We supply plasticware to research and diagnostic laboratories. They ask for a 96-well deep well plate with square wells, in which samples are collected, mixed, grown, frozen and spun, and which is thrown away after one use.

1. Volume is 1,000,000 a year. This is a cheap consumable, so cost matters a great deal.
2. Each well holds 2.0 mL, with the liquid at least 5 mm below the rim. Overall height is at most 50 mm.
3. Footprint to ANSI/SLAS 1: 127.76 x 85.48 mm, within 0.25 mm. It must drop into nests of 128.3 x 86.1 mm. Base flange to ANSI/SLAS 3: 2.41 mm high within 0.38 mm, and at least 1.27 mm wide.
4. Wells to ANSI/SLAS 4: 9 mm pitch, A1 centred 14.38 mm from the left edge and 11.24 mm from the back, within 0.35 mm.
5. Adhesive film and heat-sealed foil must close each well separately. Customers' mats have plugs for mouths 8.2 to 8.3 mm square, and are pressed on by hand with up to 150 N.
6. It is spun full at 3,500 g, with samples of up to 1.1 g/mL, on a flat carrier without a support pad. On a bench it must not rock.
7. It is frozen at -80 °C with samples inside, and autoclaved empty at 121 °C for 20 minutes. It meets water, culture media, 70% ethanol, DMSO and bleach.
8. A pipette tip at the middle of a well should recover nearly all the sample.
9. Robot grippers squeeze opposite sides with up to 20 N. Tell us at what height they may hold.
10. Five full, open plates must stack with no more than 0.5 mm of side play each way, and lift off freely. No plate may touch the samples below it.
11. Its orientation must be clear at a glance.
12. Empty mass is at most 100 g, for freight and waste.
13. We have injection, blow and thermoforming lines, a toolroom, welding, printing, assembly and a clean room, and the usual suppliers of resins, sheet, rubber, films and packaging.

## Design

**1. The centrifuge sets the loads**

- Full plate at the limit, itself at the full 100 g allowed: 96 x 2.0 mL x 1.1 g/mL + 100 g = 311 g. At 3,500 g that weighs 0.311 x 3,500 x 9.81 = 10.7 kN.
- I also look at 4,000 g and 1.2 g/mL, or 13.0 kN, as a margin case.
- Liquid pressure at the foot of the straight well walls, 31.1 mm below the surface: 1,100 x 3,500 x 9.81 x 0.0311 = 1.17 MPa.
- Hand and gripper loads are small beside these.

I hold polypropylene to 20 MPa, about 0.6 of its yield.

**2. One moulding, in natural medical polypropylene**

The resin stands the autoclave and the listed liquids. Polystyrene would soften at 121 °C.

- *Thermoformed wells* lose. Each well has about 1,240 mm² of surface to draw from an 81 mm² cell, a stretch of 15 times. A 0.7 mm wall would need 11 mm sheet.
- *A well block welded to a separate skirt* loses. It needs a second tool and a weld, and adds the weld's error between the flange and the grid.

One injection moulding sets the grid and flange together and leaves no joint to leak.

**3. Wells that fill the 9 mm cell**

- Mouths are 8.25 mm square, inside the mats' range. That leaves dividers 0.75 mm wide at the top.
- The wells taper 0.5 degrees a side to release from their cores, so the dividers thicken to 1.4 mm at the bottom.
- Each well is 39.5 mm deep and holds 2.36 mL. A 2.0 mL fill is 34.1 mm deep. With 5 mm of headroom and 3 mm below the well floor, the plate needs at least 42.1 mm. I make it 42.5 mm, because each further millimetre costs nearly 3 g.
- Ice from 2.0 mL takes about 2.18 mL, which still fits, 2.7 mm below the rim if it freezes flat.
- The floor is a 45 degree pyramid ending in a small flat, so the last drops run to the middle. Its underside follows it, keeping the floor about 0.9 mm thick. Inside corners are R0.4.

**4. Outer walls that stand alone**

A divider between two full wells is pushed equally from both sides. The outer walls have no such balance. As a strip 7.61 mm wide held at the dividers, a 1 mm wall would see 1.17 x 7.61² / (2 x 1²) = 34 MPa. At 1.35 mm it sees 19 MPa. A divider beside an empty well sees 18 MPa at its 1.39 mm foot. The neighbouring walls' pull adds 1.17 x 7.61 / (2 x 1.35) = 3.3 MPa to the 1.35 mm wall and 3.2 MPa to the divider, making 22 and 21 MPa.

**5. Feet that touch only in the centrifuge**

- *The skirt carrying everything* loses. It is 1 mm thick and about 410 mm round, so 10.7 kN gives 26 MPa before any bending or buckling.
- *Feet level with the flange* lose. Any warp would make the plate rock on a bench.

So each floor has a cross of 1 mm ribs, 6.6 mm long, ending 0.2 mm above the base plane. At rest only the flange touches. In the centrifuge the block sags and lands on its feet, from an estimated 500 g upwards. The feet offer about 1,060 mm², so even the whole 13.0 kN would average 12.3 MPa. The crosses in the outer wells have no outward arm.

**6. Skirt, flange and key corner**

- The flange is 127.76 x 85.48 x 2.41 mm. It has about 0.3 mm of play a side in the nest.
- The deck is 123 x 81.4 mm. The skirt leans out 1 degree, which leaves a flange 1.3 mm wide on the long sides and 1.7 mm at the ends.
- Ribs tie the skirt to the well block in line with the dividers: five on each long side and seven at each end. They stop 12.5 mm above the base. Three corners also have a diagonal rib.
- The fourth corner of the skirt, by well H1, is cut off by 6 mm to show orientation. The flange stays whole there for the nest.

**7. A sealing grid with nothing above it**

The divider tops and the block's rim form one plane, 0.5 mm above the deck. The ejector marks are sunk into the deck, and its nine small domes are 0.4 mm high, so film meets only the grid.

**8. Stacking on twelve legs**

- The flange has a recess 1.2 mm deep that goes over the deck below. Twelve of the ribs run on down the skirt as legs 1.5 mm wide and rest on that deck.
- Four full plates above put 12.2 N on about 10 mm² of leg, or 1.2 MPa.
- Eight conical nibs centre the plate. With the deck's rounded edge, the play is about 0.4 mm a side.
- The feet hang 1.5 mm into the mouths below, 3.9 mm above a 2.0 mL fill and 1.2 mm above its ice if that freezes flat. They clear the well walls by 0.4 mm even with the play taken up.

**9. What the mould asks**

A million plates a year spread the cost of a hardened mould with 96 polished, cooled cores.

- The pull is straight, with no slides. The walls, ribs and feet have at least 0.5 degrees of draft.
- On the long sides, the steel between block and skirt is 2.8 mm thick by the deck, and 2.0 mm beside the legs.
- The gate is under the middle crossing of the dividers, so melt runs outward evenly and does not push the slender cores to one side. The 3 mm pip ends 4 mm above the base plane, well clear of the bench.
- A stripper plate pushes on the top face to free the wells from their cores. Four pins, bearing on the deck over end ribs, then lift the plate out.
- A 0.25 mm tolerance on 127.76 mm is 0.2%, so cooling and packing must be steady.

**Making and packing, in order**

1. Mould in the clean room without release agent.
2. Strip off the cores and lift out by robot.
3. Cut the sprue back, leaving a 0.9 mm dimple in the pip.
4. Cool flat.
5. Check for flash, flatness, foot clearance and leaks.
6. Stack in fives and bag.

Nothing is assembled. Resin and bags are bought; mats, film and foil are the customer's.

**Check against the brief**

1. Volume and cost: one shot and no assembly suit the volume, but it leaves one cavity at most 31.5 s a plate, running nonstop. Not costed; cycle time, number of cavities and cost have to be worked out before release.
2. Fill and height: met, liquid 5.4 mm below the rim, height 42.5 mm.
3. Footprint and flange: met at nominal size. The long-side flange has only 0.06 mm in hand on width. Moulded tolerance to be tested.
4. Well positions: met at nominal size; moulded tolerance to be tested.
5. Closures: mouths met at a nominal 8.25 mm, with only 0.05 mm in hand either way, so moulded mouths are to be measured. Sealing to be tested. A 150 N press averages 0.4 MPa in the skirt; pressing off centre is to be tested.
6. Centrifuge: missed, not yet within my limit, and to be tested. In the 13.0 kN case I estimate small spots above my limit: 21 MPa in the feet, 24 MPa in the skirt at rib ends, 27 MPa in the flange's ledge and 35 MPa at the leg tops. On a carrier with no friction the skirt would be at the edge of buckling. The spots outside the feet come partly from the 0.2 mm gap, which is there so that the plate stands steady on a bench. That steadiness also depends on flat mouldings, and is to be tested. At 10.7 kN the leg tops still see at least 35 x 10.7 / 13.0 = 29 MPa. These estimates are for a plate 44 mm high with 1.5 mm outer walls, and have to be worked out again for this one. The well walls also miss 20 MPa at 3,500 g and 1.1 g/mL, with 22 MPa in the outer walls and 21 MPa in a divider beside an empty well. The margin case is worse. There the liquid presses with 1.17 x (4,000 x 1.2) / (3,500 x 1.1) = 1.46 MPa, so the 1.35 mm outer walls see 1.46 x 7.61² / (2 x 1.35²) = 23 MPa, and a divider beside an empty well 1.46 x 7.61² / (2 x 1.39²) = 22 MPa, both from bending alone. Before the mould is ordered, the gap must shrink, with flatter mouldings to match, and the well walls, feet, skirt, legs and ledge be sized for 20 MPa and against buckling. They have to be worked out together, because a smaller gap moves load from the skirt to the feet. The model doesn't yet have these changes.
7. Temperatures and liquids: the resin suits the autoclave and the liquids. It turns brittle in the cold, so handling at -80 °C is to be tested. So are the plate's size and flatness after the autoclave, where it can warp.
8. Sample recovery: to be tested.
9. Gripping: jaws belong more than 12.5 mm above the base, where ribs back the skirt; 20 N there is to be tested. Below that the skirt is too soft, because the ribs are short. I still have to ask whether your grippers hold lower; if so, the ribs must be longer.
10. Stacking: met at nominal size, with about 0.4 mm of play a side and the feet clear of the samples. Ice can freeze with a hump, so the feet's 1.2 mm above frozen samples is to be tested. Moulded play and free lift-off to be tested. A plate on a sealed one stands on its feet and is held only by friction, because the seal keeps its recess off the deck. Whether you stack sealed plates is an open question; if you do, the stack needs another way to hold it sideways, because shorter feet would widen the gap that point 6 must shrink.
11. Orientation: met by the cut corner.
12. Mass: met as drawn, about 99 g against 100 g; moulded plates are still to be weighed. At 44 mm high and with 1.5 mm outer walls the plate would weigh 105 g. The lower height saves 4.1 g and the thinner walls 1.7 g: 105 - 4.1 - 1.7 = 99 g. The outer walls' extra 0.35 mm over a 1 mm wall costs about 4 g and the feet nearly 3 g, and I keep both for the centrifuge. That leaves only 1 g for the changes under point 6. Whatever they add beyond it must be saved elsewhere before the mould is ordered.

design.py (build123d, millimetres) builds the pieces and their assembly, and ends with product, the parts list, where each made piece names the folder of its shop programs. Its other words: bodies: what moves as one, the first standing still; order: each copy with the way it comes from, and how far; carries: the load of its use; yearly: how many are made in a year; spec: the ratings, loads, sizes and flows of such a product.

FILE: design.py
"""96-well deep well plate, 2 mL square wells: one moulding in natural polypropylene."""

from math import atan2, degrees, radians, sqrt, tan

from build123d import *


HEIGHT = 42.5
DRAFT = 0.5  # wells, feet and ribs
SKIRT_DRAFT = 1  # brings the skirt out to the flange's rim
WALL = 1  # skirt
EDGE_R = 0.4

# Base flange: footprint to ANSI/SLAS 1, short flange to ANSI/SLAS 3
BASE_L, BASE_W, BASE_R = 127.76, 85.48, 3
FLANGE_H = 2.41
RECESS_H, RECESS_DRAFT = 1.2, 10  # goes over the deck of the plate below
RECESS_R, RECESS_FILLET = 1.7, 0.3
NIB_R, NIB_X, NIB_Y = 0.8, 52, 27  # conical nibs in the recess centre a stack
STACK_PLAY, LEAD_IN = 0.25, 0.5  # a side

# Skirt and deck
DECK_L, DECK_W, DECK_R = 123, 81.4, 1.3
DECK_T = 1
RIM_H = 0.5  # the sealing grid stands proud of the deck
KEY = 6  # cut corner at well H1
DECK_Z = HEIGHT - RIM_H
CEILING_Z = DECK_Z - DECK_T

# Wells to ANSI/SLAS 4: the centred grid puts A1 at 14.38 and 11.24 from the edges
COLUMNS, ROWS, PITCH = 12, 8, 9
MOUTH, WELL_R = 8.25, 0.4
WELL_DEPTH = 39.5
FLOOR_H, FLOOR_ANGLE, FLOOR_FLAT = 3, 45, 1.6  # pyramid floor that ends in a small flat
FLOOR_T = 0.9
BLOCK_WALL = 1.35  # the outer walls bear the liquid alone in a centrifuge
BLOCK_R = WELL_R + BLOCK_WALL
BLOCK_L = (COLUMNS - 1) * PITCH + MOUTH + 2 * BLOCK_WALL
BLOCK_W = (ROWS - 1) * PITCH + MOUTH + 2 * BLOCK_WALL
TIP_Z = HEIGHT - WELL_DEPTH - FLOOR_T
BLOCK_Z = TIP_Z + FLOOR_H
GROOVE = 0.8  # flat between the floors' undersides

# A cross of ribs under each floor lands on the centrifuge's carrier; at rest only the flange touches
FOOT_L, FOOT_T, FOOT_Z = 6.6, 1, 0.2

# Gate pip under the middle crossing of the dividers
GATE_D, GATE_Z = 3, 4
DIMPLE = 0.9  # left by the cutter that takes the sprue off

# Ribs between well block and skirt, in line with the dividers
RIB_T = 0.65  # at the lower edge
RIB_Z = 12.5  # lower edge
SIDE_RIBS, END_RIBS = (0, 2, 4), (0, 1, 2, 3)  # pitches from the middle, both ways
SIDE_LEGS, END_LEGS = (4,), (2, 3)  # these run on down the skirt and carry a stack
LEG_W = 1.5
CORNER_RIB_T = 1  # at the deck
CORNER_RIB_Z = 31

# Four ejector marks over ribs, and small domes, all lower than the sealing grid
MARK_D, MARK_X, MARK_Y = 3, 58.5, 3 * PITCH
MARK_DEPTH, DOME_H = 0.15, 0.4
DOME_D, DOME_Y = 2, 38.8
FRONT_DOMES, BACK_DOMES = (-51, 45, 54, 57.5), (-51, -38, 45, 51)
KEY_DOME = (-58, -34.5)


def lean(height, draft=DRAFT):
    """What a drafted face moves sideways over this height."""
    return height * tan(radians(draft))


def both_ways(pitches):
    """Places at these numbers of pitches on each side of the middle."""
    return sorted({side * n * PITCH for n in pitches for side in (-1, 1)})


def hung(shape, z):
    """A feature built upward from z = 0, turned over to hang from height z."""
    return shape.mirror(Plane.XY.offset(z / 2))


def skirt_outline(z, inset=0):
    """The skirt's section at height z, with its key corner, inset from the outer face."""
    grow = lean(DECK_Z - z, SKIRT_DRAFT) - inset
    with BuildSketch() as outline:
        Rectangle(DECK_L + 2 * grow, DECK_W + 2 * grow)
        chamfer(outline.vertices().group_by(Axis.X)[0].sort_by(Axis.Y)[0], KEY + grow * (2 - sqrt(2)))
        fillet(outline.vertices(), DECK_R + max(grow, -WALL / 2))
    return outline.sketch


def well():
    """The room in one well: 2.36 mL to the brim."""
    with BuildPart() as room:
        with BuildSketch():
            Rectangle(MOUTH, MOUTH)
        extrude(amount=WELL_DEPTH, taper=DRAFT)
        span = FLOOR_FLAT + 2 * WELL_DEPTH * tan(radians(FLOOR_ANGLE))
        with BuildSketch():
            Rectangle(span, span)
        extrude(amount=WELL_DEPTH, taper=FLOOR_ANGLE, mode=Mode.INTERSECT)
        fillet(room.edges().filter_by_position(Axis.Z, 1, WELL_DEPTH + 1), WELL_R)
    return hung(room.part, HEIGHT)


def well_block():
    """The outside of the wells, with a pyramid and a foot under each floor."""
    with BuildPart() as block:
        with BuildSketch():
            RectangleRounded(BLOCK_L, BLOCK_W, BLOCK_R)
        extrude(amount=HEIGHT - BLOCK_Z, taper=DRAFT)
        with BuildSketch(Plane.XY.offset(HEIGHT - BLOCK_Z)):
            with GridLocations(PITCH, PITCH, COLUMNS, ROWS):
                Rectangle(PITCH - GROOVE, PITCH - GROOVE)
        extrude(amount=FLOOR_H, taper=FLOOR_ANGLE)
        # Feet: they go into the mouths of a stack without touching, and end at the middle of the outer wells
        length, root = (size + 2 * lean(BLOCK_Z - FOOT_Z) for size in (FOOT_L, FOOT_T))
        for arm in ((length, root), (root, length)):
            with BuildSketch(Plane.XY.offset(HEIGHT - BLOCK_Z)):
                with GridLocations(PITCH, PITCH, COLUMNS, ROWS):
                    Rectangle(*arm)
                Rectangle((COLUMNS - 1) * PITCH + root, (ROWS - 1) * PITCH + root, mode=Mode.INTERSECT)
            extrude(amount=BLOCK_Z - FOOT_Z, taper=DRAFT)
        # Gate pip
        with BuildSketch(Plane.XY.offset(HEIGHT - BLOCK_Z)):
            Circle(GATE_D / 2)
        extrude(amount=BLOCK_Z - GATE_Z, taper=DRAFT)
    return hung(block.part, HEIGHT)


def webs(xs, ys, bottom):
    """Crossing webs that hang from the deck down to this height."""
    root = RIB_T + 2 * lean(CEILING_Z - bottom)
    with BuildPart() as grid:
        with BuildSketch(), Locations([(x, 0) for x in xs]):
            Rectangle(root, BASE_W)
        with BuildSketch(), Locations([(0, y) for y in ys]):
            Rectangle(BASE_L, root)
        extrude(amount=CEILING_Z - bottom, taper=DRAFT)
    return hung(grid.part, CEILING_Z)


def corner_ribs():
    """Short diagonal webs in the three whole corners."""
    with BuildPart() as ribs:
        with BuildSketch():
            for sx, sy in ((-1, 1), (1, 1), (1, -1)):
                inner = Vector(sx * BLOCK_L, sy * BLOCK_W) / 2
                reach = Vector(sx * (DECK_L - 2 * WALL), sy * (DECK_W - 2 * WALL)) / 2 - inner
                with Locations(inner + reach / 2):
                    Rectangle(reach.length + 4 * BLOCK_WALL, CORNER_RIB_T, rotation=degrees(atan2(reach.Y, reach.X)))
        extrude(amount=CEILING_Z - CORNER_RIB_Z, taper=DRAFT)
    return hung(ribs.part, CEILING_Z)


def recess():
    """The room in the flange that goes over the plate below, less its nibs."""
    length, width = DECK_L + 2 * STACK_PLAY, DECK_W + 2 * STACK_PLAY
    with BuildPart() as room:
        with BuildSketch():
            RectangleRounded(length + 2 * LEAD_IN, width + 2 * LEAD_IN, RECESS_R)
        extrude(amount=RECESS_H, taper=RECESS_DRAFT)
        fillet(room.edges().group_by(Axis.Z)[-1], RECESS_FILLET)
        nibs = [*GridLocations(2 * NIB_X, width + 2 * NIB_R, 2, 2), *GridLocations(length + 2 * NIB_R, 2 * NIB_Y, 2, 2)]
        with Locations(nibs), Locations((0, 0, RECESS_H / 2)):
            Cone(NIB_R - LEAD_IN, NIB_R, RECESS_H, mode=Mode.SUBTRACT)
    return room.part


def hollow():
    """The open room under the deck, less the ribs that stand in it."""
    with BuildPart() as room:
        with BuildSketch(Plane.XY.offset(RECESS_H)):
            add(skirt_outline(RECESS_H, WALL))
        extrude(amount=CEILING_Z - RECESS_H, taper=SKIRT_DRAFT)
        # Legs: what is left of the deep webs beside the skirt
        add(webs(both_ways(SIDE_LEGS), both_ways(END_LEGS), RECESS_H), mode=Mode.SUBTRACT)
        with BuildSketch(Plane.XY.offset(RECESS_H)):
            add(skirt_outline(RECESS_H, WALL + LEG_W))
        extrude(amount=RIB_Z - RECESS_H, taper=SKIRT_DRAFT)
        add(webs(both_ways(SIDE_RIBS), both_ways(END_RIBS), RIB_Z), mode=Mode.SUBTRACT)
        add(corner_ribs(), mode=Mode.SUBTRACT)
        add(recess())
    return room.part


def outside():
    """The plate as if it were solid: flange, skirt, deck and sealing grid."""
    with BuildPart() as body:
        with BuildSketch():
            RectangleRounded(BASE_L, BASE_W, BASE_R)
        extrude(amount=FLANGE_H, taper=DRAFT)
        fillet(body.edges().group_by(Axis.Z)[-1], EDGE_R)
        with BuildSketch(Plane.XY.offset(FLANGE_H)):
            add(skirt_outline(FLANGE_H))
        extrude(amount=DECK_Z - FLANGE_H, taper=SKIRT_DRAFT)
        fillet(body.edges().group_by(Axis.Z)[-1], EDGE_R)
        with BuildSketch(Plane.XY.offset(DECK_Z)):
            RectangleRounded(BLOCK_L, BLOCK_W, BLOCK_R)
        extrude(amount=RIM_H, taper=DRAFT)
        # Ejector marks
        with BuildSketch(Plane.XY.offset(DECK_Z)), GridLocations(2 * MARK_X, 2 * MARK_Y, 2, 2):
            Circle(MARK_D / 2)
        extrude(amount=-MARK_DEPTH, mode=Mode.SUBTRACT)
        # Domes
        radius = (DOME_D**2 / 4 + DOME_H**2) / (2 * DOME_H)
        domes = [KEY_DOME, *[(x, -DOME_Y) for x in FRONT_DOMES], *[(x, DOME_Y) for x in BACK_DOMES]]
        with Locations((0, 0, DECK_Z + DOME_H - radius)), Locations(domes):
            Sphere(radius)
    return body.part


def underside():
    """All the room that is open from below."""
    return hollow() - well_block()


def make_plate():
    with BuildPart() as plate:
        add(outside())
        add(underside(), mode=Mode.SUBTRACT)
        with GridLocations(PITCH, PITCH, COLUMNS, ROWS):
            add(well(), mode=Mode.SUBTRACT)
        with Locations((0, 0, GATE_Z)):
            Cone(GATE_D, 0, 2 * DIMPLE, mode=Mode.SUBTRACT)
    return plate.part


if __name__ == "__main__":
    plate = make_plate()
    assembly = Compound(children=[
        Location() * plate,  # Plate-1
    ])

GRAMS = 99
EMPTY_N = round(GRAMS * 9.81 / 1000, 2)
ON_SKIRT = [PITCH, -DECK_W / 2 - lean(DECK_Z - HEIGHT / 2, SKIRT_DRAFT), HEIGHT / 2]  # between two ribs
OVER_A1 = [-(COLUMNS - 1) * PITCH / 2, (ROWS - 1) * PITCH / 2, HEIGHT]

product = {
    "name": "96-well square deep well plate, 2 mL",
    "yearly": 1000000,
    "pieces": {"Plate": {"folder": "plate", "material": "PP medical", "finish": "clear frosted plastic"}},
    "bodies": {"plate": ["Plate-1"]},
    "order": [{"put": ["Plate-1"]}],
    "carries": [{"on": ["Plate-1"], "newtons": 200}],  # a hand pressing a mat home
    "spec": {
        "size": [BASE_L, BASE_W, HEIGHT],
        "grams": GRAMS,
        "mates": [["Plate-1", "SBS plate"], ["Plate-1", "wells 96"], ["Plate-1", "SBS top"]],
        "wetted": ["Plate-1"],
        "meets": ["water", "ethanol", "DMSO", "bleach", "autoclave"],
        "range_c": [-80, 121],
        "rcf": 4000,  # full, on a flat carrier: the feet land from about 500 and bear three quarters of the load
        "acts": [
            {"act": "plate grip", "mate": "gripper", "from": 0, "to": 0.14, "grip": "Plate-1", "at": ON_SKIRT,
             "by": ["stiffness of the ribbed skirt"], "curve": [[0, 0], [0.07, 6], [0.14, 12]], "source": "worked"},
            {"act": "lift", "mate": "bench", "from": 0, "to": 50, "grip": "Plate-1", "at": ON_SKIRT,
             "by": ["weight"], "curve": [[0, 0], [0.5, EMPTY_N], [50, EMPTY_N]], "source": "worked"},
            {"act": "plate in nest", "mate": "SBS nest", "from": 0, "to": 5, "grip": "Plate-1", "at": ON_SKIRT,
             "by": ["weight"], "curve": [[0, -EMPTY_N], [4.8, -EMPTY_N], [5, 0]], "source": "worked"},
            {"act": "dip tip to the well floor", "mate": "tip 1000", "from": 0, "to": WELL_DEPTH, "at": OVER_A1,
             "hold": "Plate-1", "by": ["the well's floor"], "curve": [[0, 0], [WELL_DEPTH - 0.2, 0], [WELL_DEPTH, 2]], "source": "travel worked, force an estimate"},
            {"act": "press on film", "mate": "sealing film", "from": 0, "to": 0.3, "at": [0, 0, HEIGHT],
             "hold": "Plate-1", "by": ["adhesive"], "curve": [[0, 0], [0.1, 10], [0.3, 40]], "source": "estimate"},
            {"act": "seal peel", "mate": "sealing film", "from": 0, "to": BLOCK_L, "at": OVER_A1,
             "hold": "Plate-1", "by": ["adhesive"], "curve": [[0, 0], [2, 15], [5, 8], [BLOCK_L - 2, 8], [BLOCK_L, 0]], "source": "estimate, within the usual 5 to 40 N"},
        ],
    },
}
